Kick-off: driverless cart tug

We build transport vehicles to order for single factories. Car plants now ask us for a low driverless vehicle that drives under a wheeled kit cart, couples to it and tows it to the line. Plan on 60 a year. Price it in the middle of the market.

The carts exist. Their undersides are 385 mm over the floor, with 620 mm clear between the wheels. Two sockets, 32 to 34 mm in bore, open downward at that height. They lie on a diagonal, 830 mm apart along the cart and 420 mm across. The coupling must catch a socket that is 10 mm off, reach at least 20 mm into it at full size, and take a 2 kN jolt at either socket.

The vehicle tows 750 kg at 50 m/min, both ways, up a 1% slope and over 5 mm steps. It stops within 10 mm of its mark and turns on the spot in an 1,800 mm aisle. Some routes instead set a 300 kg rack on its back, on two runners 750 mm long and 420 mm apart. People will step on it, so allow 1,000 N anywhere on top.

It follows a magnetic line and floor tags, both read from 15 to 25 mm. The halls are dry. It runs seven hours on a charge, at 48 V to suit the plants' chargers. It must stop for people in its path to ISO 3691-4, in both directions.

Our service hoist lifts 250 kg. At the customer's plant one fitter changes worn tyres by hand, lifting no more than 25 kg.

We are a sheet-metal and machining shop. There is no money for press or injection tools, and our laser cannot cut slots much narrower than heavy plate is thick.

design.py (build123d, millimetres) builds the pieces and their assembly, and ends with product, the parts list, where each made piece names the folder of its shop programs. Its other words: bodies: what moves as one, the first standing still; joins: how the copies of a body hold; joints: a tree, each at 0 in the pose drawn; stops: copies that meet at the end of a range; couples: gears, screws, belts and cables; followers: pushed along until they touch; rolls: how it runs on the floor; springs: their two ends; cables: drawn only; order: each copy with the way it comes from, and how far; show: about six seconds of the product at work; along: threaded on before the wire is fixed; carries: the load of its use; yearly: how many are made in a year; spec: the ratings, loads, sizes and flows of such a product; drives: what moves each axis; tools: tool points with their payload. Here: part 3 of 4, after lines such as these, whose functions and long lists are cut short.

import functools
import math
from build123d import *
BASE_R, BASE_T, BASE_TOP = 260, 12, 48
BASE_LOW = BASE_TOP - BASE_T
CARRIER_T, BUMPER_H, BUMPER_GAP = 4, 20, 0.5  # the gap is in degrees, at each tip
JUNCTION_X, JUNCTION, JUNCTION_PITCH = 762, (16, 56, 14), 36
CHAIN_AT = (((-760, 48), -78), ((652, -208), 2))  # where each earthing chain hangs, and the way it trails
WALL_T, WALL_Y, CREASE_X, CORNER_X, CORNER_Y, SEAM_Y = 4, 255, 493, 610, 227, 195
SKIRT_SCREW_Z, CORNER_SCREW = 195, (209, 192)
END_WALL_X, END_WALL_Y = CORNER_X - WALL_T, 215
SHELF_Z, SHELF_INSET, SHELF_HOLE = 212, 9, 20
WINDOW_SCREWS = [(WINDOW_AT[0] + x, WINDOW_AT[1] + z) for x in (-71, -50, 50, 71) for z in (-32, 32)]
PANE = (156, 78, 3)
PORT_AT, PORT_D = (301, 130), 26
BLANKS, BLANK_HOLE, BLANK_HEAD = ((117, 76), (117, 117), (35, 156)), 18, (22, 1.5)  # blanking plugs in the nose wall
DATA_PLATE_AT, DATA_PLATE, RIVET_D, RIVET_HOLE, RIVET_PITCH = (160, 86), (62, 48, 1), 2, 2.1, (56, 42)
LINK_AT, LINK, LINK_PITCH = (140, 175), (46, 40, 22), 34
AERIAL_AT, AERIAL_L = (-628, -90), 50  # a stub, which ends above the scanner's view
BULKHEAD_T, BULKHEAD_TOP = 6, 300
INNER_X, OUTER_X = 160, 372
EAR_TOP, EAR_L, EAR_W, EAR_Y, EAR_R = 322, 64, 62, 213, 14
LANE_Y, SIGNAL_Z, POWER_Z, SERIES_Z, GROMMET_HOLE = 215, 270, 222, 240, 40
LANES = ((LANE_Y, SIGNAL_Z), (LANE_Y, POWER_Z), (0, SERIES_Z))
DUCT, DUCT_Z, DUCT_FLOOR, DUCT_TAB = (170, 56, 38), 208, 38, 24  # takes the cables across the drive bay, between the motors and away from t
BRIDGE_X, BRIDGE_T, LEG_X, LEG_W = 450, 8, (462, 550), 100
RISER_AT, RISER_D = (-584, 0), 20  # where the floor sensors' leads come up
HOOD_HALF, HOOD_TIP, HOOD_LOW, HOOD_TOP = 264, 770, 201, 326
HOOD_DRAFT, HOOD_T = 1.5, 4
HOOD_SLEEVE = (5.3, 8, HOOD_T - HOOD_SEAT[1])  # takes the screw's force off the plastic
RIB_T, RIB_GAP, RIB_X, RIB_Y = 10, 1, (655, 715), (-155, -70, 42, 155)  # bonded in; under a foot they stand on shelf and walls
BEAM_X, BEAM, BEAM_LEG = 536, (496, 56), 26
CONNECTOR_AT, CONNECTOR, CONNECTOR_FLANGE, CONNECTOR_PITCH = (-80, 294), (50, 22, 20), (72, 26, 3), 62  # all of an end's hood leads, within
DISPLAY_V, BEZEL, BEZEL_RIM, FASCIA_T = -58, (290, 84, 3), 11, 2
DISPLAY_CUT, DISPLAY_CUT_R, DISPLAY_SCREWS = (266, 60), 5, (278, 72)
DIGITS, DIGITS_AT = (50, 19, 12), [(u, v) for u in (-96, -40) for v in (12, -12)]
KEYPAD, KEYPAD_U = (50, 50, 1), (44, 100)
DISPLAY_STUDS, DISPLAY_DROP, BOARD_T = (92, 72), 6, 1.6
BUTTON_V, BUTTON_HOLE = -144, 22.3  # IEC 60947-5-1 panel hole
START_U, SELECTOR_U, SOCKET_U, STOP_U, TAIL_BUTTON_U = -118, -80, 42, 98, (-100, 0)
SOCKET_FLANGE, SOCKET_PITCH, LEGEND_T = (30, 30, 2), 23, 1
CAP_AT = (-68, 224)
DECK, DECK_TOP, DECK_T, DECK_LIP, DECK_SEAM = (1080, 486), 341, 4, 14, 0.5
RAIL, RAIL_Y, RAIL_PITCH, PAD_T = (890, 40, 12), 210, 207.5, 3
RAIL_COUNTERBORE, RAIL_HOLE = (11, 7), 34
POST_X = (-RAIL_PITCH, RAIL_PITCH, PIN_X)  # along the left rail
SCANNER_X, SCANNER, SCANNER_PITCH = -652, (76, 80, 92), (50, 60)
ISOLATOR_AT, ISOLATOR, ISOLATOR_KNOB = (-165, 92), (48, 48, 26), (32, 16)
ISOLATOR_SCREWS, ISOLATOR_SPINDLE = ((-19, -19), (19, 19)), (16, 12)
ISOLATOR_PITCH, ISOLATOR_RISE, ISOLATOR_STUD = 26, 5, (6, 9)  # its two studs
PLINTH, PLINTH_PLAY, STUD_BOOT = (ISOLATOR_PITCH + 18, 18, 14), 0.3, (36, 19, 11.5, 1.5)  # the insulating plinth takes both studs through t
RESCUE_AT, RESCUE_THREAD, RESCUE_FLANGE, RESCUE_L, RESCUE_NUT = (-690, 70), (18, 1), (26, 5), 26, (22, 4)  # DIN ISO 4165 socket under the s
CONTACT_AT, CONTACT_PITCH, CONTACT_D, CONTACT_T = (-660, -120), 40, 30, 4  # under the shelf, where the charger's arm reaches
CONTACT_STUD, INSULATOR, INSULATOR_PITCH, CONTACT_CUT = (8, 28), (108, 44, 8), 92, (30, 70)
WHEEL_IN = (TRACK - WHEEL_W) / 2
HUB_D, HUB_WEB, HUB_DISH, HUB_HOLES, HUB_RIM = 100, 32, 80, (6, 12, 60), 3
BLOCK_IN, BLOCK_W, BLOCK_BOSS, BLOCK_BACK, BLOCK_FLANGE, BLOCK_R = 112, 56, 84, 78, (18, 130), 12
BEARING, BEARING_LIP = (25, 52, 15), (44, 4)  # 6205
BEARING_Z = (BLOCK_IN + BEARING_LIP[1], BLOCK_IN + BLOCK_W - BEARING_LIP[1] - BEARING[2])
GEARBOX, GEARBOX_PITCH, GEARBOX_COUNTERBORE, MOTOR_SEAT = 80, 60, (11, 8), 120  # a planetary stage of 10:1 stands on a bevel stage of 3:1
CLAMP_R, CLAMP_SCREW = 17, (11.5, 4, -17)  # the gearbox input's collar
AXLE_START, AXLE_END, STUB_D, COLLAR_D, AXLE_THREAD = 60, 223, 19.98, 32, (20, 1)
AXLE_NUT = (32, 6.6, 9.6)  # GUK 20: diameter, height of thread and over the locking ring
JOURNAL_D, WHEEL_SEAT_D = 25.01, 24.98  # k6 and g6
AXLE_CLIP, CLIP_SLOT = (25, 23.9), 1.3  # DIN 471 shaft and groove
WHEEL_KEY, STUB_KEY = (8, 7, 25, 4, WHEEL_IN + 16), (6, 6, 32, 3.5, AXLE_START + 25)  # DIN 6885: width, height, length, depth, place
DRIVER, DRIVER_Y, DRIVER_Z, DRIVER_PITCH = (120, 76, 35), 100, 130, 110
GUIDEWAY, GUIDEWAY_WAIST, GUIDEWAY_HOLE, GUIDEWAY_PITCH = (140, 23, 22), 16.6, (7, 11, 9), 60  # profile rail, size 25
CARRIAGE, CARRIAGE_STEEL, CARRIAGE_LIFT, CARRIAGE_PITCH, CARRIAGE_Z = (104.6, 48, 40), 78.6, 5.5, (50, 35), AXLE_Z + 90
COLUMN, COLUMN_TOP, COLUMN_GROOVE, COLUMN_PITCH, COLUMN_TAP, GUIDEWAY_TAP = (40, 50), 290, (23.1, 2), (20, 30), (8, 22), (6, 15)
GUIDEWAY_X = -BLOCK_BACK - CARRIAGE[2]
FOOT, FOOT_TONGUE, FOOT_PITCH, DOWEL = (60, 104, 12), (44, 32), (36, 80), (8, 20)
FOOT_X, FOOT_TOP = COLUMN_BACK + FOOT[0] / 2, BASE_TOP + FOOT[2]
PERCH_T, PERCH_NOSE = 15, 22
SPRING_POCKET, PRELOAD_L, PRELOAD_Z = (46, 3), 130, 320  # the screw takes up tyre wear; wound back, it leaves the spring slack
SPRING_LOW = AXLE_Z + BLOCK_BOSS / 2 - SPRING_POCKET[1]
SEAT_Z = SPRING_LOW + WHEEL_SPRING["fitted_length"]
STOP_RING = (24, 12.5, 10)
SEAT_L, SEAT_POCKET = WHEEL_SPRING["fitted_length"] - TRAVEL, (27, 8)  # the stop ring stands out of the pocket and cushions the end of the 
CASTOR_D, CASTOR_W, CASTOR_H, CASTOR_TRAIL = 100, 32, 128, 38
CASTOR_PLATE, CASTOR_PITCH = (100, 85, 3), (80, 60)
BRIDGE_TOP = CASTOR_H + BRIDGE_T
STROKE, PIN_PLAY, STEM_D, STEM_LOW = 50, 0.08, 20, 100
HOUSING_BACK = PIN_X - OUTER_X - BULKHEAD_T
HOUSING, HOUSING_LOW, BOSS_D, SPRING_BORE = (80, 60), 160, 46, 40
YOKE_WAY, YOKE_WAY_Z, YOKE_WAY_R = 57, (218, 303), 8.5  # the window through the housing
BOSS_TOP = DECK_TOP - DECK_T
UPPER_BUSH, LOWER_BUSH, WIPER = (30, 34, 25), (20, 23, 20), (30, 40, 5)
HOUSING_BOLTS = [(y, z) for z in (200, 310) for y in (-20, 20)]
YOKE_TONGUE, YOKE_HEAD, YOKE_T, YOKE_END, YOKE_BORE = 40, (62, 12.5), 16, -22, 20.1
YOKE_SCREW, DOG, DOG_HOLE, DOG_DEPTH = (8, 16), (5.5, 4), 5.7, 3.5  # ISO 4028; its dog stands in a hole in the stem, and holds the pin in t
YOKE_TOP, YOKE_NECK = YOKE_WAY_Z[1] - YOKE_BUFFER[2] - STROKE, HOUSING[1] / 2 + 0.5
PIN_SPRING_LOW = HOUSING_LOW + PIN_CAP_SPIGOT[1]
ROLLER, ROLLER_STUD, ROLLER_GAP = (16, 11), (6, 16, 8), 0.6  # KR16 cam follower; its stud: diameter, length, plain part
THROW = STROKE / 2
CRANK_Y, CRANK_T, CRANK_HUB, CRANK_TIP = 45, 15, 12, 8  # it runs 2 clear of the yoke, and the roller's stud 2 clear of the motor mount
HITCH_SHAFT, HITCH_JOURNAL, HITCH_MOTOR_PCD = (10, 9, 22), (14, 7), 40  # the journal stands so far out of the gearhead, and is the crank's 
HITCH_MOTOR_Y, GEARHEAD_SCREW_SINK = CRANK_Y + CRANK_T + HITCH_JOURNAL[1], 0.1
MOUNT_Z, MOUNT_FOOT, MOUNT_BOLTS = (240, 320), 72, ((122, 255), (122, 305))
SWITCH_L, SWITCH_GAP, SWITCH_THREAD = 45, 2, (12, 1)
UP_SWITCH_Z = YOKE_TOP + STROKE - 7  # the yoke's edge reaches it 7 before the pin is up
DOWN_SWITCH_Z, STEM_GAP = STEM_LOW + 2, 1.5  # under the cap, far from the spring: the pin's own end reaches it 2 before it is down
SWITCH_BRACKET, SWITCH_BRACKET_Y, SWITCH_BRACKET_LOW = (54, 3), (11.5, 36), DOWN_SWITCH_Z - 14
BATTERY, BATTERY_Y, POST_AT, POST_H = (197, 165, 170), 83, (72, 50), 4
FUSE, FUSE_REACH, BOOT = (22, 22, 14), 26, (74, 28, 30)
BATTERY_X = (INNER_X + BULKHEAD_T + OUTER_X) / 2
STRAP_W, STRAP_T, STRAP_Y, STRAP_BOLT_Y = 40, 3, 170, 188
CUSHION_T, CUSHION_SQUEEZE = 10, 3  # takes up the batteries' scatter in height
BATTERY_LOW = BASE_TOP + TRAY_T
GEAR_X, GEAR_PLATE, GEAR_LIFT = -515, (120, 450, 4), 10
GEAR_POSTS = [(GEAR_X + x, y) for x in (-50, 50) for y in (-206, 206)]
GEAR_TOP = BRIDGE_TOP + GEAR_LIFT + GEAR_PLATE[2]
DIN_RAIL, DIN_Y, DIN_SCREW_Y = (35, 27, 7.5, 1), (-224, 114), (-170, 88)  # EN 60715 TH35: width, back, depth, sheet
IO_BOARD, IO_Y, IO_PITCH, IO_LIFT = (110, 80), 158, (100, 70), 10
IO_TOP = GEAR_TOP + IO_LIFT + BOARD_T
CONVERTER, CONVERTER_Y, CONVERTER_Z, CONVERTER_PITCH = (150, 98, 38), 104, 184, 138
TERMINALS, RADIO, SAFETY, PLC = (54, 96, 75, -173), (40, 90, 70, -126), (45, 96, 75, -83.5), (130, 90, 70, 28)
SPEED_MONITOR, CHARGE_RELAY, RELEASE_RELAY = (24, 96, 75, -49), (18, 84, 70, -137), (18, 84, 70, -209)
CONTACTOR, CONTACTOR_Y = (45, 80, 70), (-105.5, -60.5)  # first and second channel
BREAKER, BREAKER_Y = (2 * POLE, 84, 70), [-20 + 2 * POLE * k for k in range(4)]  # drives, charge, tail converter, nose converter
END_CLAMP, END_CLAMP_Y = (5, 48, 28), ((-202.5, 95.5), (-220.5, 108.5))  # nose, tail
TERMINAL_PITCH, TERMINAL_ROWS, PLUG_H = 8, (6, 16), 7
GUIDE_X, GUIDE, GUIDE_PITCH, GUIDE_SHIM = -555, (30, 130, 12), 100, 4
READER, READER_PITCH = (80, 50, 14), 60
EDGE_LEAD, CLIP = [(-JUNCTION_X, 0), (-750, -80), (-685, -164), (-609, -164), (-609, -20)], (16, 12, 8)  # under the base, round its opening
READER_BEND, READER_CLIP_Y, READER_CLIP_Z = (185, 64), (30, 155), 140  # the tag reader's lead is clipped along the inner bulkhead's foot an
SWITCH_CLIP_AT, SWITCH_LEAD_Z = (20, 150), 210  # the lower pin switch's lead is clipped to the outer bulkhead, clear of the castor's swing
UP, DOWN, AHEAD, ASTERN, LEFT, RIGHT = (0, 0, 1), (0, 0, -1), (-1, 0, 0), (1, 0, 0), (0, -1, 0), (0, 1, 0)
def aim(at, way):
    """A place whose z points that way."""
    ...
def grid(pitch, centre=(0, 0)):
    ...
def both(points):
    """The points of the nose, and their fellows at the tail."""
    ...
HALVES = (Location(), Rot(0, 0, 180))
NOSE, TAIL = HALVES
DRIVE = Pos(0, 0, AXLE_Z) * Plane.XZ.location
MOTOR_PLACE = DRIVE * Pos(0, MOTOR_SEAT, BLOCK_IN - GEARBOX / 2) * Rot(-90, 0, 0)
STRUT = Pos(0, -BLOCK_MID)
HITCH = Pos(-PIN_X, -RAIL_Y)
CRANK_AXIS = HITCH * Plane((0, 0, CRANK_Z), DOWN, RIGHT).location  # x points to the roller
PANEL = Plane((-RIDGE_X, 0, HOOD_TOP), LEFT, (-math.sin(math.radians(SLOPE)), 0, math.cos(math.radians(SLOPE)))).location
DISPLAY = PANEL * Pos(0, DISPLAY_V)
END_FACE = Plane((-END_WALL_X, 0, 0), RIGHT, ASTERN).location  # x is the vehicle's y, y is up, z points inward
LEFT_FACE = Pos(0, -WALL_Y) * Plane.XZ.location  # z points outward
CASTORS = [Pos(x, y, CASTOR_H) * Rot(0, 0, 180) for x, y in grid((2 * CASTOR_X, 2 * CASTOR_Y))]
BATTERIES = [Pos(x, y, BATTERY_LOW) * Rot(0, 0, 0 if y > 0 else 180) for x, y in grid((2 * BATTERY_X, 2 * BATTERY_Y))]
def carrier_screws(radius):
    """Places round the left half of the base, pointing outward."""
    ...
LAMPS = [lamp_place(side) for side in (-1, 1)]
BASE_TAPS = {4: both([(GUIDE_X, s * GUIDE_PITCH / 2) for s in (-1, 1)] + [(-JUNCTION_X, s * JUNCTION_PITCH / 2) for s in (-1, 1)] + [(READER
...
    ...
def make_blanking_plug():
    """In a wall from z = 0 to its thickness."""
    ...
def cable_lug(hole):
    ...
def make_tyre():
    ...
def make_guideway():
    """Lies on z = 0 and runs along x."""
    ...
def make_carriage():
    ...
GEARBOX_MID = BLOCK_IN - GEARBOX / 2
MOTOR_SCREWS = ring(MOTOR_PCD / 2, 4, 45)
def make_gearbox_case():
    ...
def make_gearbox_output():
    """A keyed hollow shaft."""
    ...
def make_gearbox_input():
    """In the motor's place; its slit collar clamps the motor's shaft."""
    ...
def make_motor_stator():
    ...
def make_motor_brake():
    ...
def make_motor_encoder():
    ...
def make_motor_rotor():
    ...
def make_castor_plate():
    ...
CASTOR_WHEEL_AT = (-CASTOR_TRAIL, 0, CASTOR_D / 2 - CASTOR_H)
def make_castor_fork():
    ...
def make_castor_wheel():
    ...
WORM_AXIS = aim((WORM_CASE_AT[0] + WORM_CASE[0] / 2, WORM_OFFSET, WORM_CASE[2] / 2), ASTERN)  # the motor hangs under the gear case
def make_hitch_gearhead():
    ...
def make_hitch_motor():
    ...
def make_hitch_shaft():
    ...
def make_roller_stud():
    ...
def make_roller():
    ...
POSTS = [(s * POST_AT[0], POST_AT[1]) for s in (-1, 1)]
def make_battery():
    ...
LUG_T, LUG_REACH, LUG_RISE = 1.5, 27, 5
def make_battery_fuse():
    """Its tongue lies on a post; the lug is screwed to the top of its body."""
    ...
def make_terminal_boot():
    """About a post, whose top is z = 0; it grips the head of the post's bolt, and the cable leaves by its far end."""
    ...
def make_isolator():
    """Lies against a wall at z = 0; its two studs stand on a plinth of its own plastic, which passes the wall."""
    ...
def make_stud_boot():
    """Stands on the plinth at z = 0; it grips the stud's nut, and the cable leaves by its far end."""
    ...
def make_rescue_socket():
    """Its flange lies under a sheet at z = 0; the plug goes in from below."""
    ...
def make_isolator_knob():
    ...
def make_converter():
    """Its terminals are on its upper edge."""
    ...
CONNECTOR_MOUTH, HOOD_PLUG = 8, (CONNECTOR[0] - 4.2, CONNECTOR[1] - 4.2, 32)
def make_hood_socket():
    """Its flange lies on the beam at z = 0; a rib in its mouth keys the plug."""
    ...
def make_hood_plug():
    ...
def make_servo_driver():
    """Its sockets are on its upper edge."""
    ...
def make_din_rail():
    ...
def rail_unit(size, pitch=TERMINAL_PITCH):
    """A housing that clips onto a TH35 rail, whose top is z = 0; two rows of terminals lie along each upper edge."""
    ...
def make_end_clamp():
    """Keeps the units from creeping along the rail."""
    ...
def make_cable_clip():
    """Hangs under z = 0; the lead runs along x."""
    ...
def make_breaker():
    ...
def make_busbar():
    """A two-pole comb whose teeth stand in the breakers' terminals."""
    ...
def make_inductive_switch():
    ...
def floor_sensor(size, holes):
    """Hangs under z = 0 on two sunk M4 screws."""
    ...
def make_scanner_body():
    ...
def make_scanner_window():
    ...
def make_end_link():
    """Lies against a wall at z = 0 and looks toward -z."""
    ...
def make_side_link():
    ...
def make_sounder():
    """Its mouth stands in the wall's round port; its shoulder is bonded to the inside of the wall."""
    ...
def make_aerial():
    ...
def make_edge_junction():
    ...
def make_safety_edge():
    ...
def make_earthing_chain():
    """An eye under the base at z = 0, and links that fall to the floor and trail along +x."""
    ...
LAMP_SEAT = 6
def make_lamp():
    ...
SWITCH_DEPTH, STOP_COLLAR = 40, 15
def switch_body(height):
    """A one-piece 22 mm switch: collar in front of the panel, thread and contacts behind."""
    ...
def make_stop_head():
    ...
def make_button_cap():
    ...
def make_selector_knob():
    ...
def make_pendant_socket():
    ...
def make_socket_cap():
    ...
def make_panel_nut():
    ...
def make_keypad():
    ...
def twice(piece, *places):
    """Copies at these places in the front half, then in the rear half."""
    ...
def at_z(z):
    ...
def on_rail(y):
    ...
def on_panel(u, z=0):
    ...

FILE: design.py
WASHER_Z = WHEEL_IN + HUB_WEB
GUIDEWAY_AT = STRUT * Plane((GUIDEWAY_X, 0, CARRIAGE_Z), UP, ASTERN).location
PERCH_TOP, DROOP_STOP_AT = COLUMN_TOP + PERCH_T, Pos(STOP_RING[0] / 2 - BLOCK_BACK, 0, FOOT_TOP)
DRIVER_AT = Plane((-INNER_X, DRIVER_Y, DRIVER_Z), RIGHT, ASTERN).location
CONVERTER_AT = Plane((-OUTER_X - BULKHEAD_T, CONVERTER_Y, CONVERTER_Z), LEFT, AHEAD).location
UP_SWITCH_AT = HITCH * aim((-YOKE_TONGUE / 2 - SWITCH_GAP, 0, UP_SWITCH_Z), AHEAD)
DOWN_SWITCH_AT = HITCH * aim((0, STEM_D / 2 + STEM_GAP, DOWN_SWITCH_Z), RIGHT)
SWITCH_NUTS = [HITCH * aim((HOUSING_FRONT, 0, UP_SWITCH_Z), AHEAD)] + [HITCH * aim((0, SWITCH_BRACKET_Y[1] + y, DOWN_SWITCH_Z), way) for y, way in ((0, LEFT), (SWITCH_BRACKET[1], RIGHT))]
HITCH_MOTOR_AT, ROLLER_AT = CRANK_AXIS * at_z(HITCH_MOTOR_Y), CRANK_AXIS * Pos(THROW, 0, CRANK_Y)
RAIL_AT = Pos(0, -RAIL_Y, DECK_TOP)
RAIL_SEAT = RAIL[2] - RAIL_COUNTERBORE[1]
SCANNER_AT = Pos(SCANNER_X, 0, SHELF_Z)
INSULATOR_AT = TAIL * Pos(*CONTACT_AT, SHELF_Z - INSULATOR[2]) * Rot(0, 0, 90)
CONTACTS = [INSULATOR_AT * Pos(s * CONTACT_PITCH / 2, 0) for s in (-1, 1)]
CONTACT_LUGS = [place * at_z(INSULATOR[2] + HEXAGON[8][2]) * Rot(0, 0, -90) for place in CONTACTS]
CLIPS = [Plane(Vector(a) / 2 + Vector(b) / 2 + Vector(0, 0, BASE_LOW), Vector(b) - Vector(a), UP).location for a, b in zip(EDGE_LEAD[1:], EDGE_LEAD[2:])]
SWITCH_CLIP = Plane((-OUTER_X - BULKHEAD_T, *SWITCH_CLIP_AT), UP, ASTERN).location
READER_CLIPS = [Plane((-INNER_X, y, READER_BEND[1]), RIGHT, AHEAD).location for y in READER_CLIP_Y] + [Plane((-INNER_X, READER_BEND[0], READER_CLIP_Z), UP, AHEAD).location]
PLUS_POSTS, MINUS_POSTS = [[place * Pos(*post, BATTERY[2] + POST_H) * Rot(0, 0, -90) for place in BATTERIES] for post in POSTS]  # x points to the centre line
LUGS = [place * Pos(FUSE_REACH, 0, FUSE[2]) for place in PLUS_POSTS] + MINUS_POSTS
ISOLATOR_PLACE, RESCUE_PLACE = TAIL * END_FACE * Pos(*ISOLATOR_AT), TAIL * Pos(*RESCUE_AT, SHELF_Z)
STUD_LUGS = [ISOLATOR_PLACE * Pos(x, y, PLINTH[2]) * Rot(0, 0, 90) for x, y in ISOLATOR_STUDS]  # x points up
BEAM_AT = Plane((-BEAM_X - RIB_T, 0, 0), RIGHT, ASTERN).location
CONNECTOR_PLACE = BEAM_AT * Pos(*CONNECTOR_AT, RIB_T)
BOARD_Z = -HOOD_T - DISPLAY_DROP
BUTTONS = [on_panel(START_U, LEGEND_T)] + [TAIL * on_panel(u, LEGEND_T) for u in TAIL_BUTTON_U]
PANEL_NUTS = [half * on_panel(u, -HOOD_T - 6) for half, holes in ((NOSE, NOSE_HOLES), (TAIL, TAIL_HOLES)) for u, _ in holes if u != SOCKET_U]
CAP_PLACE = aim((5 - HOOD_TIP, *CAP_AT), (-5, -1, 0))

if __name__ == "__main__":
    assembly = Compound(children=[
        Location() * make_base_plate(),  # Base plate-1
        Location() * make_left_wall(),  # Left wall-1
        TAIL * make_right_wall(),  # Right wall-1
        NOSE * make_nose_wall(),  # Nose wall-1
        TAIL * make_tail_wall(),  # Tail wall-1
        *twice(make_inner_bulkhead(), Pos(-INNER_X, 0)),  # Inner bulkhead
        *twice(make_outer_bulkhead(), Pos(-OUTER_X, 0)),  # Outer bulkhead
        *twice(make_castor_bridge()),  # Castor bridge
        *twice(make_bridge_leg(), *[Pos(-x, 0) for x in LEG_X]),  # Bridge leg
        at_z(DUCT_Z) * make_cable_duct(),  # Cable duct-1
        *twice(button_screw(5, 16), *[aim((-CORNER_X, s * CORNER_SCREW[0], CORNER_SCREW[1]), AHEAD) for s in (-1, 1)]),  # Corner screw
        *twice(lock_nut(5), *[aim((WALL_T - END_WALL_X, s * CORNER_SCREW[0], CORNER_SCREW[1]), ASTERN) for s in (-1, 1)]),  # Corner nut
        *twice(cap_screw(6, 12), LEFT_FACE * Pos(0, SKIRT_SCREW_Z)),  # Skirt screw
        *twice(lock_nut(6), LEFT_FACE * aim((0, SKIRT_SCREW_Z, -WALL_T), DOWN)),  # Skirt nut
        *twice(grommet(RISER_D, BASE_T), Pos(*RISER_AT, BASE_LOW)),  # Base grommet
        *[Pos(x, y, CASTOR_H) * grommet(RISER_D, BRIDGE_T) for x, y in both([RISER_AT]) + [(-x, -y) for x, y in ISOLATOR_RISERS]],  # Bridge grommet
        *twice(grommet(GROMMET_HOLE, BULKHEAD_T), *[aim((-x, y, z), AHEAD) for x in (INNER_X, OUTER_X) for y, z in LANES]),  # Grommet

        *[place * make_castor_plate() for place in CASTORS],  # Castor plate
        *[place * make_castor_fork() for place in CASTORS],  # Castor fork
        *[place * aim(CASTOR_WHEEL_AT, RIGHT) * make_castor_wheel() for place in CASTORS],  # Castor wheel
        *twice(hex_bolt(8, 12), *[aim((x, y, CASTOR_H - CASTOR_PLATE[2]), DOWN) for x, y in BRIDGE_TAPS[8]]),  # Castor bolt

        *twice(make_axle_block(), DRIVE * at_z(BLOCK_IN)),  # Axle block
        *twice(tube(BEARING[0], 33.6, BEARING[2]), *[DRIVE * at_z(z) for z in BEARING_Z]),  # Bearing inner ring
        *twice(tube(34.1, *BEARING[1:]), *[DRIVE * at_z(z) for z in BEARING_Z]),  # Bearing outer ring
        *twice(make_inner_spacer(), DRIVE * at_z(BEARING_Z[0] + BEARING[2])),  # Inner spacer
        *twice(make_outer_spacer(), DRIVE * at_z(BEARING_Z[0] + BEARING[2])),  # Outer spacer
        *twice(make_axle(), DRIVE),  # Axle
        *twice(circlip(*AXLE_CLIP), DRIVE * at_z(BEARING_Z[0] - 1.25)),  # Axle circlip
        *twice(parallel_key(STUB_KEY), DRIVE * key_place(STUB_KEY, STUB_D).location),  # Gearbox key
        *twice(parallel_key(WHEEL_KEY), DRIVE * key_place(WHEEL_KEY, WHEEL_SEAT_D).location),  # Wheel key
        *twice(make_wheel_hub(), DRIVE * at_z(WHEEL_IN)),  # Wheel hub
        *twice(make_tyre(), DRIVE * at_z(WHEEL_IN)),  # Tyre
        *twice(tube(*WASHER[20]), DRIVE * at_z(WASHER_Z)),  # Axle washer
        *twice(make_axle_nut(), DRIVE * at_z(WASHER_Z + WASHER[20][2])),  # Axle nut
        *twice(make_gearbox_case(), DRIVE),  # Gearbox case
        *twice(make_gearbox_output(), DRIVE),  # Gearbox output
        *twice(make_gearbox_input(), MOTOR_PLACE),  # Gearbox input
        *twice(cap_screw(4, 12), MOTOR_PLACE * aim(CLAMP_SCREW, RIGHT)),  # Clamp screw
        *twice(cap_screw(6, 60), *[DRIVE * Pos(x, y, BLOCK_IN + BLOCK_W - GEARBOX_COUNTERBORE[1]) for x, y in grid((GEARBOX_PITCH, GEARBOX_PITCH))]),  # Gearbox screw
        *twice(make_motor_stator(), MOTOR_PLACE),  # Motor stator
        *twice(make_motor_rotor(), MOTOR_PLACE),  # Motor rotor
        *twice(make_motor_brake(), MOTOR_PLACE),  # Motor brake
        *twice(make_motor_encoder(), MOTOR_PLACE),  # Motor encoder
        *twice(cap_screw(5, 16), *[MOTOR_PLACE * Pos(x, y, 7) for x, y in MOTOR_SCREWS]),  # Motor screw
        *twice(make_column_foot(), STRUT * at_z(BASE_TOP)),  # Column foot
        *twice(make_dowel(), *[STRUT * Pos(x, y, FOOT_TOP - DOWEL[1]) for x, y in FOOT_DOWELS]),  # Foot dowel
        *twice(hex_bolt(8, 25), *[STRUT * Pos(x, y, FOOT_TOP) for x, y in FOOT_BOLTS]),  # Foot bolt
        *twice(make_guide_column(), STRUT),  # Guide column
        *twice(countersunk_screw(8, 30), *[STRUT * aim((x, y, BASE_TOP + 0.14), DOWN) for x, y in COLUMN_SCREWS]),  # Column screw
        *twice(make_guideway(), GUIDEWAY_AT),  # Guideway
        *twice(cap_screw(6, 25), *[GUIDEWAY_AT * Pos(x, 0, GUIDEWAY[2] - GUIDEWAY_HOLE[2]) for x in GUIDEWAY_SCREWS]),  # Guideway screw
        *twice(make_carriage(), GUIDEWAY_AT),  # Carriage
        *twice(cap_screw(6, 25), *[GUIDEWAY_AT * Pos(x, y, CARRIAGE[2] + BLOCK_FLANGE[0]) for x, y in grid(CARRIAGE_PITCH)]),  # Carriage screw
        *twice(make_wheel_spring(), STRUT * at_z(SPRING_LOW)),  # Wheel spring
        *twice(make_spring_seat(), STRUT * at_z(SEAT_Z)),  # Spring seat
        *twice(make_spring_perch(), STRUT * at_z(COLUMN_TOP)),  # Spring perch
        *twice(cap_screw(8, 30), *[STRUT * Pos(x, y, PERCH_TOP) for x, y in COLUMN_SCREWS]),  # Perch screw
        *twice(make_stop_ring(), STRUT * at_z(SEAT_Z - SEAT_L + SEAT_POCKET[1] - STOP_RING[2]), STRUT * DROOP_STOP_AT),  # Stop ring
        *twice(hex_bolt(12, PRELOAD_L), STRUT * at_z(PRELOAD_Z)),  # Preload screw
        *twice(nut(12, HEXAGON[12][0], THIN_NUT), STRUT * at_z(PERCH_TOP)),  # Preload nut
        *twice(make_servo_driver(), DRIVER_AT),  # Servo driver
        *twice(cap_screw(4, 8), *[aim((3 - INNER_X, y, z), ASTERN) for y, z in INNER_TAPS[4]]),  # Driver screw

        *twice(make_hitch_housing(), HITCH),  # Hitch housing
        *twice(tube(*UPPER_BUSH), HITCH * at_z(UPPER_BUSH_Z)),  # Upper pin bush
        *twice(make_pin_cap(), HITCH * at_z(HOUSING_LOW)),  # Pin cap
        *twice(cap_screw(5, 20), *[HITCH * aim((*at, PIN_CAP_LOW - SWITCH_BRACKET[1] * (at in SWITCH_BRACKET_SCREWS)), DOWN) for at in PIN_CAP_SCREWS]),  # Pin cap screw
        *twice(make_switch_bracket(), HITCH),  # Switch bracket
        *twice(tube(*LOWER_BUSH), HITCH * at_z(HOUSING_LOW + LOWER_BUSH_Z)),  # Lower pin bush
        *twice(tube(*WIPER), HITCH * at_z(BOSS_TOP - WIPER[2])),  # Wiper
        *twice(make_hitch_pin(), HITCH),  # Hitch pin
        *twice(make_pin_yoke(), HITCH * at_z(YOKE_TOP)),  # Pin yoke
        *twice(make_yoke_buffer(), HITCH * at_z(YOKE_TOP)),  # Yoke buffer
        *twice(make_yoke_set_screw(), HITCH * DOG_HOLE_AT * at_z(YOKE_SCREW[1] - DOG_DEPTH)),  # Yoke set screw
        *twice(make_spring_guide(), HITCH * at_z(YOKE_TOP - YOKE_T)),  # Spring guide
        *twice(make_pin_spring(), HITCH * at_z(PIN_SPRING_LOW)),  # Pin spring
        *twice(hex_bolt(8, 20), *[HITCH * aim((HOUSING_BACK + BULKHEAD_T, y, z), ASTERN) for y, z in HOUSING_BOLTS]),  # Housing bolt
        *twice(make_inductive_switch(), UP_SWITCH_AT, DOWN_SWITCH_AT),  # Inductive switch
        *twice(nut(12, HEXAGON[12][0], THIN_NUT), *SWITCH_NUTS),  # Switch nut
        *twice(make_motor_mount(), HITCH),  # Motor mount
        *twice(cap_screw(6, 10), *[HITCH * aim((HOUSING_BACK - WALL_T, y, z), AHEAD) for y, z in MOUNT_BOLTS]),  # Mount screw
        *twice(make_hitch_gearhead(), HITCH_MOTOR_AT),  # Hitch gearhead
        *twice(make_hitch_motor(), HITCH_MOTOR_AT * WORM_AXIS),  # Hitch motor
        *twice(make_hitch_shaft(), HITCH_MOTOR_AT),  # Hitch motor shaft
        *twice(countersunk_screw(4, 10), *[HITCH_MOTOR_AT * aim((x, y, GEARHEAD_SCREW_SINK - WALL_T), DOWN) for x, y in HITCH_MOTOR_SCREWS]),  # Gearhead screw
        *twice(make_crank(), CRANK_AXIS * at_z(CRANK_Y)),  # Crank
        *twice(set_screw(5, 8), CRANK_AXIS * aim((HITCH_SHAFT[0] / 2 - HITCH_SHAFT[1] - 8, 0, CRANK_Y + CRANK_SCREW_Z), AHEAD)),  # Crank set screw
        *twice(make_roller_stud(), ROLLER_AT),  # Roller stud
        *twice(make_roller(), ROLLER_AT),  # Roller

        *twice(make_battery_tray(), Pos(-BATTERY_X, 0, BASE_TOP)),  # Battery tray
        *[place * make_battery() for place in BATTERIES],  # Battery
        *twice(make_battery_cushion(), Pos(-BATTERY_X, 0, BATTERY_LOW + STRAP_H - CUSHION_T)),  # Battery cushion
        *twice(make_battery_strap(), Pos(-BATTERY_X, 0, BATTERY_LOW)),  # Battery strap
        *[Pos(x, y, BATTERY_LOW + STRAP_T) * hex_bolt(8, 16) for x, y in BASE_TAPS[8]],  # Strap bolt
        *[place * make_battery_fuse() for place in PLUS_POSTS],  # Battery fuse
        *[place * cable_lug(6.4) for place in LUGS],  # Battery lug
        *[place * at_z(LUG_T) * tube(*WASHER[6]) for place in PLUS_POSTS + LUGS],  # Lug washer
        *[place * at_z(LUG_T + WASHER[6][2]) * hex_bolt(6, 10) for place in PLUS_POSTS + LUGS],  # Lug bolt
        *[place * make_terminal_boot() for place in PLUS_POSTS + MINUS_POSTS],  # Terminal boot
        ISOLATOR_PLACE * make_isolator(),  # Isolator-1
        ISOLATOR_PLACE * aim((0, 0, -ISOLATOR[2]), DOWN) * make_isolator_knob(),  # Isolator knob-1
        *[ISOLATOR_PLACE * aim((x, y, 6 - ISOLATOR[2]), DOWN) * cap_screw(4, 25) for x, y in ISOLATOR_SCREWS],  # Isolator screw
        *[place * cable_lug(6.4) for place in STUD_LUGS],  # Isolator lug
        *[place * at_z(LUG_T) * tube(*WASHER[6]) for place in STUD_LUGS],  # Isolator washer
        *[place * at_z(LUG_T + WASHER[6][2]) * hex_nut(6) for place in STUD_LUGS],  # Isolator nut
        *[place * make_stud_boot() for place in STUD_LUGS],  # Isolator boot
        RESCUE_PLACE * make_rescue_socket(),  # Rescue socket-1
        RESCUE_PLACE * at_z(WALL_T) * nut(RESCUE_THREAD[0], *RESCUE_NUT),  # Rescue socket nut-1

        *twice(standoff(5, GEAR_LIFT, 8, 8.5), *[Pos(x, y, BRIDGE_TOP) for x, y in GEAR_POSTS]),  # Gear plate standoff
        *twice(make_gear_plate(), at_z(BRIDGE_TOP + GEAR_LIFT)),  # Gear plate
        *twice(cap_screw(5, 10), *[Pos(x, y, GEAR_TOP) for x, y in GEAR_POSTS]),  # Gear plate screw
        *twice(make_din_rail(), Pos(GEAR_X, 0, GEAR_TOP)),  # DIN rail
        *twice(button_screw(4, 6), *[Pos(x, y, GEAR_TOP + DIN_RAIL[3]) for x, y in GEAR_TAPS[4]]),  # DIN rail screw
        *twice(standoff(3, IO_LIFT, 6, 6), *[Pos(x, y, GEAR_TOP) for x, y in GEAR_TAPS[3]]),  # Board standoff
        *twice(make_io_board(), Pos(GEAR_X, IO_Y, GEAR_TOP + IO_LIFT)),  # IO board
        *twice(button_screw(3, 6), *[Pos(x, y, IO_TOP) for x, y in GEAR_TAPS[3]]),  # Board screw
        on_rail(RADIO[3]) * rail_unit(RADIO),  # Wireless client-1
        on_rail(SAFETY[3]) * rail_unit(SAFETY),  # Safety relay-1
        on_rail(SPEED_MONITOR[3]) * rail_unit(SPEED_MONITOR),  # Speed monitor-1
        on_rail(PLC[3]) * rail_unit(PLC),  # Controller-1
        *twice(make_converter(), CONVERTER_AT),  # Converter
        *twice(cap_screw(4, 8), *[CONVERTER_AT * Pos(s * CONVERTER_PITCH / 2, 0, 3) for s in (-1, 1)]),  # Converter screw
        *twice(rail_unit(TERMINALS), on_rail(TERMINALS[3])),  # Terminal block
        TAIL * on_rail(CHARGE_RELAY[3]) * rail_unit(CHARGE_RELAY),  # Charge contactor-1
        TAIL * on_rail(RELEASE_RELAY[3]) * rail_unit(RELEASE_RELAY),  # Release relay-1
        *[TAIL * on_rail(y) * rail_unit(CONTACTOR) for y in CONTACTOR_Y],  # Contactor
        *[TAIL * on_rail(y) * make_breaker() for y in BREAKER_Y],  # Breaker
        TAIL * on_rail(sum(BREAKER_Y) / len(BREAKER_Y)) * Pos(TERMINAL_ROWS[0] - BREAKER[1] / 2, 0, BREAKER[2]) * make_busbar(),  # Busbar-1
        *[half * on_rail(y) * make_end_clamp() for half, places in zip(HALVES, END_CLAMP_Y) for y in places],  # End clamp

        *twice(make_guide_shim(), Pos(GUIDE_X, 0, BASE_LOW - GUIDE_SHIM)),  # Guide shim
        *twice(floor_sensor(GUIDE, [(0, s * GUIDE_PITCH / 2) for s in (-1, 1)]), Pos(GUIDE_X, 0, BASE_LOW - GUIDE_SHIM)),  # Guide sensor
        *twice(cap_screw(4, 20), *[aim((GUIDE_X, s * GUIDE_PITCH / 2, BASE_LOW - GUIDE_SHIM - GUIDE[2] + 4), DOWN) for s in (-1, 1)]),  # Guide screw
        at_z(BASE_LOW) * floor_sensor(READER, both([(READER_PITCH / 2, 0)])),  # Tag reader-1
        *twice(cap_screw(4, 20), aim((READER_PITCH / 2, 0, BASE_LOW - READER[2] + 4), DOWN)),  # Reader screw
        *[Pos(*at, BASE_LOW) * Rot(0, 0, turn) * make_earthing_chain() for at, turn in CHAIN_AT],  # Earthing chain
        *[aim((*at, BASE_LOW - 2), DOWN) * button_screw(5, 10) for at, _ in CHAIN_AT],  # Chain screw

        *twice(make_bumper_carrier()),  # Bumper carrier
        *twice(countersunk_screw(4, 12), *carrier_screws(BASE_R + CARRIER_T - 0.1)),  # Carrier screw
        *twice(make_safety_edge()),  # Safety edge
        *twice(make_edge_junction(), Pos(-JUNCTION_X, 0, BASE_TOP)),  # Edge junction
        *twice(cap_screw(4, 25), *[Pos(-JUNCTION_X, s * JUNCTION_PITCH / 2, BASE_TOP + JUNCTION[2]) for s in (-1, 1)]),  # Junction screw
        *twice(make_cable_clip(), *CLIPS),  # Cable clip
        *twice(make_cable_clip(), SWITCH_CLIP),  # Cable clip
        *[place * make_cable_clip() for place in READER_CLIPS],  # Cable clip
        *twice(make_side_strip()),  # Side strip
        LEFT_FACE * at_z(-WALL_T - PANE[2]) * make_side_pane(),  # Side pane-1
        LEFT_FACE * at_z(-WALL_T - PANE[2]) * make_side_link(),  # Side data link-1
        *[LEFT_FACE * Pos(x, z) * button_screw(3, 12) for x, z in WINDOW_SCREWS],  # Window screw
        LEFT_FACE * Pos(*PORT_AT) * make_sounder(),  # Sounder-1
        END_FACE * at_z(-DATA_PLATE[2]) * make_data_plate(),  # Data plate-1

        *[END_FACE * Pos(x, y, WALL_T) * rivet(RIVET_D, WALL_T + DATA_PLATE[2]) for x, y in PLATE_RIVETS[RIVET_HOLE]],  # Plate rivet
        *[END_FACE * Pos(*at) * make_blanking_plug() for at in BLANKS],  # Blanking plug
        *twice(make_end_link(), END_FACE * Pos(*LINK_AT)),  # End data link
        *twice(cap_screw(4, 20), *[END_FACE * aim((x, y, 6 - LINK[2]), DOWN) for x, y in LINK_SCREWS]),  # Link screw
        Pos(*AERIAL_AT, SHELF_Z) * make_aerial(),  # Aerial-1
        Pos(*AERIAL_AT, SHELF_Z + WALL_T) * hex_nut(8),  # Aerial nut-1
        *twice(make_scanner_body(), SCANNER_AT),  # Scanner
        *twice(make_scanner_window(), SCANNER_AT),  # Scanner window
        *twice(cap_screw(5, 12), *[SCANNER_AT * Pos(x, y, WALL_T) for x, y in grid(SCANNER_PITCH)]),  # Scanner screw
        INSULATOR_AT * make_insulator(),  # Insulator-1
        *[TAIL * aim((x, y, SHELF_Z - INSULATOR[2]), DOWN) * button_screw(4, 12) for x, y in INSULATOR_SCREWS],  # Insulator screw
        *[place * make_charging_contact() for place in CONTACTS],  # Charging contact
        *[place * at_z(INSULATOR[2] + z) * hex_nut(8) for z in (0, HEXAGON[8][2] + LUG_T) for place in CONTACTS],  # Contact nut
        *[place * cable_lug(8.4) for place in CONTACT_LUGS],  # Contact lug

        Location() * make_hood(),  # Hood-1
        *twice(make_hood_beam(), BEAM_AT),  # Hood beam
        *twice(make_hood_rib(), *[Plane.XZ.offset(-y - RIB_T / 2).location for y in RIB_Y]),  # Hood rib
        *twice(make_hood_socket(), CONNECTOR_PLACE),  # Hood socket
        *twice(button_screw(3, 20), *[CONNECTOR_PLACE * Pos(x, y, CONNECTOR_FLANGE[2]) for x, y in CONNECTOR_SCREWS]),  # Connector screw
        *twice(lock_nut(3), *[CONNECTOR_PLACE * aim((x, y, -RIB_T), DOWN) for x, y in CONNECTOR_SCREWS]),  # Connector nut
        *twice(make_hood_plug(), CONNECTOR_PLACE * at_z(CONNECTOR_FLANGE[2] - CONNECTOR_MOUTH)),  # Hood plug
        *[Pos(x, y, EAR_TOP) * tube(*HOOD_SLEEVE) for x, y in HOOD_SCREWS],  # Hood sleeve
        *[Pos(x, y, EAR_TOP + HOOD_SLEEVE[2]) * tube(*WASHER[5]) for x, y in HOOD_SCREWS],  # Hood washer
        *[Pos(x, y, EAR_TOP + HOOD_SLEEVE[2] + WASHER[5][2]) * button_screw(5, 12) for x, y in HOOD_SCREWS],  # Hood screw
        *twice(make_lamp(), *LAMPS),  # Lamp
        *twice(button_screw(3, 16), *[lamp * Pos(x, y, LAMP_SEAT) for lamp in LAMPS for x, y in LAMP_SCREWS]),  # Lamp screw
        *twice(lock_nut(3), *[lamp * aim((x, y, -HOOD_T), DOWN) for lamp in LAMPS for x, y in LAMP_SCREWS]),  # Lamp nut
        DISPLAY * make_fascia(),  # Fascia-1
        DISPLAY * at_z(FASCIA_T) * make_bezel(),  # Bezel-1
        *[DISPLAY * Pos(u, 0, FASCIA_T) * make_keypad() for u in KEYPAD_U],  # Keypad
        *[DISPLAY * Pos(u, v, FASCIA_T + BEZEL[2] - 0.05) * countersunk_screw(3, 25) for u, v in grid(DISPLAY_SCREWS)],  # Bezel screw
        *[DISPLAY * Pos(u, v, FASCIA_T + BEZEL[2] - 0.05) * countersunk_screw(3, 12) for u, v in BEZEL_MID_SCREWS],  # Bezel middle screw
        *[DISPLAY * aim((u, v, -HOOD_T), DOWN) * hex_nut(3) for u, v in BEZEL_MID_SCREWS],  # Bezel nut
        *[DISPLAY * Pos(u, v, -0.04) * countersunk_screw(3, 20) for u, v in grid(DISPLAY_STUDS)],  # Display screw
        *[DISPLAY * Pos(u, v, BOARD_Z) * nut(3, HEXAGON[3][0], DISPLAY_DROP) for u, v in DISPLAY_POSTS],  # Display spacer
        DISPLAY * at_z(BOARD_Z - BOARD_T) * make_display_board(),  # Display board-1
        *[DISPLAY * Pos(u, v, BOARD_Z) * plate(DIGITS, radius=0.3) for u, v in DIGITS_AT],  # LED digits
        *[DISPLAY * aim((u, v, BOARD_Z - BOARD_T), DOWN) * lock_nut(3) for u, v in DISPLAY_POSTS],  # Display nut
        *twice(tube(BUTTON_HOLE, 48, LEGEND_T), on_panel(STOP_U)),  # Stop disc
        *twice(switch_body(STOP_COLLAR), on_panel(STOP_U, LEGEND_T)),  # Stop button body
        *twice(make_stop_head(), on_panel(STOP_U, LEGEND_T)),  # Stop button head
        *[place * at_z(-LEGEND_T) * plate((32, 36, LEGEND_T), holes={BUTTON_HOLE: [(0, 0)]}, radius=2) for place in [*BUTTONS, on_panel(SELECTOR_U, LEGEND_T)]],  # Legend plate
        *[place * switch_body(11) for place in BUTTONS],  # Push button body
        *[place * make_button_cap() for place in BUTTONS],  # Push button cap
        on_panel(SELECTOR_U, LEGEND_T) * switch_body(19),  # Selector body-1
        on_panel(SELECTOR_U, LEGEND_T) * make_selector_knob(),  # Selector knob-1
        on_panel(SOCKET_U) * make_pendant_socket(),  # Pendant socket-1
        *[PANEL * Pos(u, v, SOCKET_FLANGE[2]) * button_screw(3, 12) for u, v in SOCKET_SCREWS],  # Socket screw
        *[PANEL * aim((u, v, -HOOD_T), DOWN) * lock_nut(3) for u, v in SOCKET_SCREWS],  # Socket nut
        CAP_PLACE * make_socket_cap(),  # Socket cap-1
        *[place * make_panel_nut() for place in PANEL_NUTS],  # Panel nut

        *[Pos(x, y, EAR_TOP) * make_deck_post() for x, y in HOOD_POSTS],  # Deck post
        at_z(DECK_TOP) * make_deck(),  # Deck-1
        *twice(make_rail(), RAIL_AT),  # Rail
        *twice(make_rail_pad(), RAIL_AT * at_z(RAIL[2])),  # Rail pad
        *twice(cap_screw(6, 30), *[RAIL_AT * Pos(x, 0, RAIL_SEAT) for x in POST_X]),  # Deck screw
        *twice(cap_screw(6, 20), RAIL_AT * at_z(RAIL_SEAT)),  # Rail screw
        *twice(lock_nut(6), RAIL_AT * aim((0, 0, -DECK_T), DOWN)),  # Rail nut
    ])


# Product

def spot(place, x=0, y=0, z=0):
    return [round(v, 3) for v in (place * Pos(x, y, z)).position]


def heading(place, way=UP):
    return [round(v, 5) for v in Vector(spot(place, *[1000 * v for v in way])).sub(Vector(spot(place))) / 1000]


def made(name, material, finish, **more):
    return {name: {"folder": name.lower().replace(" ", "_"), "material": material, "finish": finish, **more}}


def bought(name, sold_as, material, finish, grams, *threads, **more):
    return {name: {"bought": sold_as, "material": material, "finish": finish, "grams": grams, **({"threads": list(threads)} if threads else {}), **more}}


PITCH = {3: 0.5, 4: 0.7, 5: 0.8, 6: 1, 8: 1.25, 12: 1.75}


def thread(d, start, end, male=False, pitch=None):
    return {"male": male, "d": d, "pitch": pitch or PITCH[d], "from": list(start), "to": list(end)}


def tapped(d, points, z0, z1):
    return [thread(d, (x, y, z0), (x, y, z1)) for x, y in points]


def axial(d, z0, z1, male=False, pitch=None):
    return thread(d, (0, 0, z0), (0, 0, z1), male, pitch)


ORANGE, STEEL, ALLOY, ZINC = "#e8501a paint", "mild steel S235", "aluminium 6061-T6", "zinc steel"
MOTOR_UNIT = "brushless servo motor 48 V 400 W, 1.27 N m, 3000 rpm, 60 flange, with 24 V 7 W spring brake of 1.3 N m and safety-rated sin/cos encoder with two outputs"
GEARBOX_UNIT = "right-angle bevel planetary gearbox 30:1, 100 N m peak, 20 mm hollow shaft"
GUIDE_UNIT = "profile rail and carriage 25, long, 140 long, 32.7 kN"
CASTOR_UNIT = "plate castor with sealed swivel, polyurethane wheel 100 x 32, 128 high, 150 kg"
HITCH_UNIT = "self-locking worm gear motor 24 V 2.2 A, 70:1, 6 N m at 30 rpm, shaft 10 mm with flat and 14 mm shoulder"
ROLLER_UNIT = "cam follower KR16, needle roller 16 x 11 on an M6 stud"
STOP_UNIT = "one-piece emergency stop switch for a 22 mm hole, mushroom 30, latching, two channels"
BUTTON_UNIT = "one-piece push button for a 22 mm hole, momentary"
SELECTOR_UNIT = "one-piece selector switch for a 22 mm hole: off, manual, automatic, with a separate contact that is shut in both on positions"
SCANNER_UNIT = "safety laser scanner 24 V 4 W, 270 degrees, 3 m, warning and protective field, 16 field sets"
ISOLATOR_UNIT = "panel-mounted battery isolator 60 V 100 A, with red knob and two M6 studs on an insulating plinth"
CONNECTOR_UNIT = "keyed, latching connector pair, 24 ways, 5 A, flange mount"
PANEL_THREAD = axial(22, -16, 0, True, 1.5)

# Screws that have no lock nut or spring washer go in with medium thread locker.
STANDARD = {
    "ISO7380 M5x16": ["Corner screw"], "ISO7040 M5": ["Corner nut"], "ISO4762 M6x12": ["Skirt screw"], "ISO4017 M8x12": ["Castor bolt"], "ISO4017 M8x25": ["Foot bolt"],
    "BEARING 6205": ["Bearing inner ring", "Bearing outer ring"], "ISO7089 M20": ["Axle washer"], "ISO4762 M6x60": ["Gearbox screw"], "ISO4762 M5x16": ["Motor screw"],
    "ISO2338 8x20": ["Foot dowel"], "ISO10642 M8x30": ["Column screw"], "ISO4762 M6x25": ["Guideway screw", "Carriage screw"], "ISO4762 M8x30": ["Perch screw"],
    "ISO4017 M12x130": ["Preload screw"], "ISO4035 M12": ["Preload nut"], "ISO4762 M4x8": ["Driver screw", "Converter screw"], "DIN137 M6": ["Lug washer", "Isolator washer"],
    "ISO4017 M8x20": ["Housing bolt"], "ISO4762 M5x20": ["Pin cap screw"], "ISO4762 M5x12": ["Scanner screw"], "ISO4762 M6x10": ["Mount screw"],
    "ISO4026 M5x8": ["Crank set screw"], "ISO4017 M8x16": ["Strap bolt"], "ISO4017 M6x10": ["Lug bolt"],
    "ISO4762 M5x10": ["Gear plate screw"], "ISO7380 M4x6": ["DIN rail screw"], "ISO7380 M3x6": ["Board screw"], "ISO4762 M4x20": ["Guide screw", "Reader screw", "Link screw"],
    "ISO7380 M5x10": ["Chain screw"], "ISO10642 M4x12": ["Carrier screw"], "ISO4762 M4x25": ["Junction screw", "Isolator screw"], "ISO7380 M3x12": ["Window screw", "Socket screw"],
    "ISO4032 M8": ["Aerial nut", "Contact nut"], "ISO7380 M4x12": ["Insulator screw"], "RIVET 2x5": ["Plate rivet"], "ISO7380 M5x12": ["Hood screw"], "ISO7380 M3x20": ["Connector screw"],
    "ISO7380 M3x16": ["Lamp screw"], "ISO10511 M3": ["Display nut", "Lamp nut", "Socket nut", "Connector nut"], "ISO10642 M3x25": ["Bezel screw"], "ISO10642 M3x20": ["Display screw"],
    "ISO10642 M3x12": ["Bezel middle screw"], "ISO4032 M3": ["Bezel nut"], "ISO10642 M4x10": ["Gearhead screw"], "ISO4032 M6": ["Isolator nut"],
    "ISO4762 M6x30": ["Deck screw"], "ISO4762 M6x20": ["Rail screw"], "ISO7040 M6": ["Rail nut", "Skirt nut"], "ISO4762 M4x12": ["Clamp screw"], "ISO4035 M12x1": ["Switch nut"]}

pieces = {
    **made("Base plate", STEEL, ORANGE), **made("Left wall", STEEL, ORANGE), **made("Right wall", STEEL, ORANGE), **made("Nose wall", STEEL, ORANGE),
    **made("Tail wall", STEEL, ORANGE), **made("Inner bulkhead", "structural steel S355", ORANGE), **made("Outer bulkhead", "structural steel S355", ORANGE), **made("Castor bridge", STEEL, ORANGE),
    **made("Bridge leg", STEEL, ORANGE), **made("Cable duct", STEEL, ORANGE), **made("Axle block", ALLOY, "aluminium"), **made("Guide column", ALLOY, "aluminium"),
    **made("Column foot", STEEL, ZINC),
    **made("Inner spacer", STEEL, "steel"), **made("Outer spacer", STEEL, "steel"),
    **made("Axle", "alloy steel 42CrMo4", "blackened steel", threads=[axial(AXLE_THREAD[0], SEAT_END + AXLE_GROOVES[1][2], AXLE_END, True, AXLE_THREAD[1])]),
    **made("Wheel hub", "steel C45", "blackened steel"), **made("Wheel spring", "spring steel", "blackened steel"),
    **made("Spring seat", ALLOY, "aluminium"), **made("Spring perch", "structural steel S355", ZINC, threads=[axial(12, 0, PERCH_T)]), **made("Stop ring", "rubber NR", "black rubber"),
    **made("Hitch housing", ALLOY, "aluminium", threads=[thread(SWITCH_THREAD[0], (HOUSING_FRONT, 0, UP_SWITCH_Z), (-YOKE_WAY / 2, 0, UP_SWITCH_Z), pitch=SWITCH_THREAD[1])]),
    **made("Pin cap", ALLOY, "aluminium"), **made("Spring guide", "acetal (POM)", "white plastic"), **made("Switch bracket", STEEL, ZINC), **made("Yoke buffer", "rubber NBR", "black rubber"),
    **made("Hitch pin", "alloy steel 42CrMo4", "chrome"), **made("Pin yoke", "steel C45", "blackened steel"), **made("Pin spring", "spring steel", "blackened steel"),
    **made("Motor mount", STEEL, ZINC), **made("Crank", STEEL, ZINC), **made("Battery tray", STEEL, "black paint"),
    **made("Battery cushion", "foam", "black rubber"), **made("Battery strap", STEEL, ZINC), **made("Gear plate", "aluminium 5052-H32", "aluminium"),
    **made("IO board", "FR4", "green"), **made("Display board", "FR4", "green"), **made("Guide shim", "aluminium 5052-H32", "aluminium"),
    **made("Bumper carrier", "aluminium 5052-H32", "aluminium"), **made("Side strip", "rubber EPDM", "black rubber"), **made("Side pane", "acrylic", "clear"),
    **made("Data plate", "aluminium 5052-H32", "aluminium"), **made("Insulator", "acetal (POM)", "black plastic"), **made("Charging contact", "copper", "nickel"),
    **made("Hood", "ABS", ORANGE), **made("Hood beam", "ABS", "black plastic"), **made("Hood rib", "ABS", "black plastic"),
    **made("Fascia", "acrylic", "black plastic"), **made("Bezel", "aluminium 5052-H32", "aluminium"), **made("Deck post", ALLOY, "aluminium"),
    **made("Deck", "stainless steel 304", "stainless steel"), **made("Rail", ALLOY, "aluminium"), **made("Rail pad", "rubber NBR", "#39424a rubber"),
    **{name: {"bought": size} for size, names in STANDARD.items() for name in names},
    **bought("Grommet", "open grommet 40 x 32 for a 6 mm wall", "rubber", "black rubber", 9),
    **bought("Base grommet", "open grommet 20 x 12 for a 12 mm wall", "rubber", "black rubber", 4),
    **bought("Bridge grommet", "open grommet 20 x 12 for an 8 mm wall", "rubber", "black rubber", 3),
    **bought("Cable clip", "self-adhesive cable clip for a 4 mm lead", "PA6", "black plastic", 1),
    **bought("Hood sleeve", "steel spacer sleeve 5.3 x 8 x 3", ZINC, ZINC, 0.7), **bought("Hood washer", "large washer ISO7093 M5, 15 x 1", ZINC, ZINC, 1.2),
    **bought("Castor plate", CASTOR_UNIT, ZINC, ZINC, 295), **bought("Castor fork", CASTOR_UNIT, ZINC, ZINC, 304), **bought("Castor wheel", CASTOR_UNIT, "polyurethane", "grey", 198),
    **bought("Guideway", GUIDE_UNIT, "bearing steel", "ground steel", 450),
    **bought("Carriage", GUIDE_UNIT, "bearing steel", "ground steel", 690, *tapped(6, grid(CARRIAGE_PITCH), CARRIAGE[2], CARRIAGE[2] - 8)),
    **bought("Axle circlip", "shaft circlip DIN 471 25 x 1.2, groove 23.9 x 1.3", "spring steel", "blackened steel", 1.8),
    **bought("Gearbox key", "parallel key DIN6885 A 6 x 6 x 32, steel C45", "steel C45", "steel", 8.7),
    **bought("Wheel key", "parallel key DIN6885 A 8 x 7 x 25, steel C45", "steel C45", "steel", 10.2),
    **bought("Tyre", "press-on polyurethane tyre on a steel band, 160 x 50, bore 100, 92 Shore A, 550 kg", "polyurethane on steel", "#2b2623 plastic", 1400),
    **bought("Axle nut", "self-locking shaft nut GUK 20, M20 x 1", "steel", "steel", 26, axial(AXLE_THREAD[0], 0, AXLE_NUT[1], pitch=AXLE_THREAD[1])),
    **bought("Gearbox case", GEARBOX_UNIT, "aluminium", "grey paint", 3100, *tapped(6, grid((GEARBOX_PITCH, GEARBOX_PITCH)), BLOCK_IN, BLOCK_IN - 14),
             *[thread(5, (x, MOTOR_SEAT, GEARBOX_MID + z), (x, MOTOR_SEAT - 12, GEARBOX_MID + z)) for x, z in MOTOR_SCREWS]),
    **bought("Gearbox output", GEARBOX_UNIT, "steel", "steel", 380), **bought("Gearbox input", GEARBOX_UNIT, "steel", "steel", 320, thread(4, (CLAMP_SCREW[0], -0.75, CLAMP_SCREW[2]), (CLAMP_SCREW[0], -12, CLAMP_SCREW[2]))),
    **bought("Motor stator", MOTOR_UNIT, "steel", "black paint", 950), **bought("Motor rotor", MOTOR_UNIT, "steel", "steel", 420),
    **bought("Motor brake", MOTOR_UNIT, "steel", "aluminium", 400), **bought("Motor encoder", MOTOR_UNIT, "pa6", "dark red plastic", 100),
    **bought("Servo driver", "servo driver 48 V, 12 A, 36 A peak, with safe torque off, ready contact, soft start and CAN", "aluminium", "black paint", 380),
    **bought("Upper pin bush", "wrapped bronze bush 30 x 34 x 25", "bronze", "bronze", 42), **bought("Lower pin bush", "wrapped bronze bush 20 x 23 x 20", "bronze", "bronze", 17),
    **bought("Wiper", "press-in rod wiper 30 x 40 x 5", "rubber NBR", "black rubber", 6),
    **bought("Yoke set screw", "dog point set screw ISO 4028 M8 x 16, 45H", "steel", "blackened steel", 4, axial(YOKE_SCREW[0], 0, DOG[1] - YOKE_SCREW[1], True)),
    **bought("Inductive switch", "inductive switch M12 x 1, 4 mm, PNP, 24 V", "brass", "nickel", 25, axial(12, 0, SWITCH_L - 8, True, 1)),
    **bought("Hitch gearhead", HITCH_UNIT, "aluminium", "aluminium", 450, *tapped(4, HITCH_MOTOR_SCREWS, 0, 8)),
    **bought("Hitch motor", HITCH_UNIT, ZINC, ZINC, 480), **bought("Hitch motor shaft", HITCH_UNIT, "steel C45", "steel", 20),
    **bought("Roller stud", ROLLER_UNIT, "steel", "steel", 9, axial(ROLLER_STUD[0], ROLLER_STUD[2], ROLLER_STUD[1], True)), **bought("Roller", ROLLER_UNIT, "bearing steel 100Cr6", "steel", 11),
    **bought("Battery", "sealed gel lead-acid battery 12 V 40 Ah, 197 x 165 x 170, with handle, M6 posts", "ABS", "dark grey plastic", 13000, *tapped(6, POSTS, BATTERY[2] + POST_H, BATTERY[2] + POST_H - 12)),
    **bought("Battery fuse", "battery-post fuse 58 V 50 A, 2000 A breaking, in its holder", "PA6", "black plastic", 25, *tapped(6, [(FUSE_REACH, 0)], FUSE[2], FUSE[2] - 10)),
    **bought("Terminal boot", "push-on insulating boot for an M6 battery post and its fuse", "rubber", "black rubber", 18),
    **bought("Isolator", ISOLATOR_UNIT, "PA6 with brass studs", "red plastic", 120, *[thread(6, (*at, PLINTH[2]), (*at, PLINTH[2] + ISOLATOR_STUD[1]), True) for at in ISOLATOR_STUDS]),
    **bought("Isolator knob", ISOLATOR_UNIT, "PA6", "red plastic", 10), **bought("Isolator lug", "crimp ring terminal 10 mm2, M6", "copper", "tin", 8),
    **bought("Isolator boot", "push-on insulating boot for an M6 stud and its lug", "rubber", "red rubber", 4),
    **bought("Rescue socket", "two-pole vehicle socket DIN ISO 4165, 24 V 16 A, for an 18 mm hole", "PA6", "black plastic", 18, axial(RESCUE_THREAD[0], 0, 14, True, RESCUE_THREAD[1])),
    **bought("Rescue socket nut", "panel nut M18 x 1", "brass", "nickel", 5, axial(RESCUE_THREAD[0], 0, RESCUE_NUT[1], pitch=RESCUE_THREAD[1])),
    **bought("Hood socket", CONNECTOR_UNIT, "PA6", "black plastic", 30), **bought("Hood plug", CONNECTOR_UNIT, "PA6", "black plastic", 30),
    **bought("Blanking plug", "blind grommet for an 18 hole in a 4 mm wall, head 22", "rubber", "#c9c0a4 rubber", 1.2),
    **bought("Battery lug", "crimp ring terminal 10 mm2, M6", "copper", "tin", 8), **bought("Contact lug", "crimp ring terminal 6 mm2, M8", "copper", "tin", 8),
    **bought("Gear plate standoff", "brass standoff M5 x 10 with an 8 mm stud", "brass", "brass", 4.6, axial(5, 0, -8, True), axial(5, GEAR_LIFT, 1.5)),
    **bought("Board standoff", "brass standoff M3 x 10 with a 6 mm stud", "brass", "brass", 2.2, axial(3, 0, -6, True), axial(3, IO_LIFT, 4)),
    **bought("Display spacer", "hexagon standoff M3 x 6, tapped through, brass", "brass", "brass", 1, axial(3, 0, DISPLAY_DROP)),
    **bought("DIN rail", "top-hat rail TH35 x 7.5, 338 long", ZINC, ZINC, 113), **bought("End clamp", "end clamp for a TH35 rail, 5 wide, rail clip", "PA6", "grey plastic", 6),
    **bought("Wireless client", "wireless LAN client 24 V 4 W, rail clip", "PC", "blue plastic", 250),
    **bought("Safety relay", "configurable safety relay 24 V 3 W, two channels, inputs for stop buttons, edges, scanners and drive faults, safe outputs for the fields, instant and delayed contacts 6 A, rail clip",
             "PC", "yellow plastic", 300),
    **bought("Speed monitor", "safe speed monitor 24 V 3 W for two sin/cos encoders, PL d: limited speed, direction and stop ramp; module of the safety relay, rail clip", "PC", "yellow plastic", 140),
    **bought("Controller", "PLC 24 V 8 W with CAN, RS-485 and Ethernet, rail clip", "PC", "dark grey plastic", 480),
    **bought("Converter", "DC-DC converter 48 V to 24 V, 10 A, with remote on input and output diode, chassis mount", "aluminium", "aluminium", 550),
    **bought("Terminal block", "terminal block, 36 ways, 24 A, with twelve blade fuses of 2 to 10 A, rail clip", "PA6", "grey plastic", 220),
    **bought("Contactor", "DC contactor, 3 poles, 60 V 40 A, breaks 160 A, with mirror contacts, 24 V coil 3 W, rail clip", "PA6", "light grey plastic", 380),
    **bought("Charge contactor", "modular DC contactor, 2 poles, 60 V 20 A, 24 V coil 2 W, rail clip", "PA6", "light grey plastic", 130),
    **bought("Release relay", "modular DC contactor, 2 poles, 60 V 20 A, 24 V coil 2 W, rail clip", "PA6", "light grey plastic", 130),
    **bought("Breaker", "DC circuit breaker, 2 poles, 60 V (25, 16, 10 and 10 A), rail clip", "PA6", "white plastic", 240),
    **bought("Busbar", "insulated comb busbar, 2 poles, 4 ways, 18 pitch, 63 A, with feed terminals", "copper", "grey plastic", 80),
    **bought("Guide sensor", "magnetic guide sensor 24 V 1 W, analogue output", "PA6", "black plastic", 120),
    **bought("Tag reader", "RFID tag reader 24 V 2 W, RS-485", "PA6", "blue plastic", 110),
    **bought("Earthing chain", "static earthing chain, five links, with eye", "stainless steel 304", "stainless steel", 14),
    **bought("Safety edge", "self-adhesive pressure-sensitive safety edge 20 x 11, 8k2, 24 V", "rubber EPDM", "black rubber", 380),
    **bought("Edge junction", "junction block for a safety edge, IP67", "aluminium", "aluminium", 35),
    **bought("Side data link", "optical data link 24 V 2 W, 16 bit", "aluminium", "dark grey paint", 260, *tapped(3, WINDOW_SCREWS, 0, -6)),
    **bought("End data link", "optical data link 24 V 1 W, 8 bit", "PC", "black plastic", 70),
    **bought("Sounder", "melody sounder 24 V 1 W, 90 dB, with adhesive gasket", "ABS", "black plastic", 30),
    **bought("Aerial", "stub aerial 2.4 GHz, 50 long, M8 bulkhead mount", "TPE", "black plastic", 15, axial(8, 0, 14, True)),
    **bought("Scanner", SCANNER_UNIT, "aluminium", "yellow paint", 650, *tapped(5, grid(SCANNER_PITCH), 0, -10)), **bought("Scanner window", SCANNER_UNIT, "PC", "black plastic", 150),
    **bought("Lamp", "amber LED marker lamp 24 V 1.5 W, six LEDs", "PC", "#ffa014 plastic", 35),
    **bought("Keypad", "self-adhesive membrane keypad 4 x 4", "PET", "#3c5570 plastic", 4),
    **bought("LED digits", "four-digit red LED display 0.56 inch, common cathode, on its socket", "PC", "#e0143c plastic", 10),
    **bought("Stop disc", "yellow backing disc 48 for a 22 mm stop button", "PVC", "yellow plastic", 2),
    **bought("Stop button body", STOP_UNIT, "pa6", "black plastic", 38, PANEL_THREAD), **bought("Stop button head", STOP_UNIT, "pa6", "red plastic", 9),
    **bought("Legend plate", "legend plate for a 22 mm switch", "aluminium", "aluminium", 2),
    **bought("Push button body", BUTTON_UNIT, "pa6", "chrome", 30, PANEL_THREAD), **bought("Push button cap", BUTTON_UNIT, "PC", "dark green plastic", 3),
    **bought("Selector body", SELECTOR_UNIT, "pa6", "chrome", 36, PANEL_THREAD), **bought("Selector knob", SELECTOR_UNIT, "pa6", "black plastic", 8),
    **bought("Pendant socket", "circular flange socket 22 mm, 5 pins, for the teach pendant", "zinc", "nickel", 30),
    **bought("Socket cap", "dust cap for a circular socket, on a bead chain", "zinc", "nickel", 12),
    **bought("Panel nut", "fixing ring M22 x 1.5 for a panel switch", "pa6", "grey plastic", 4, axial(22, 0, 6, pitch=1.5))}


def copies(name, first, last=None):
    return [f"{name}-{n}" for n in range(first, (last or first) + 1)]


def of(k, *names, each=1):
    """The copies of these pieces that belong to half k."""
    return [copy for name in names for copy in copies(name, k * each + 1, (k + 1) * each)]


def join(a, b, how):
    return [[x, y, how] for x in a for y in b]


def put(names, way=UP, travel=40, place=NOSE):
    return {"put": names, "from": heading(place, way), "travel": travel}


def thread_in(names, *moves, place=NOSE):
    turn = Location((0, 0, 0), place.orientation)
    return {"put": names, "path": [spot(turn, *move) for move in moves]}


def aside(name, steps, way, travel, place=NOSE):
    """Built on the bench, then put in as one."""
    return [{"group": name, "steps": steps}, put([f"@{name}"], way, travel, place)]
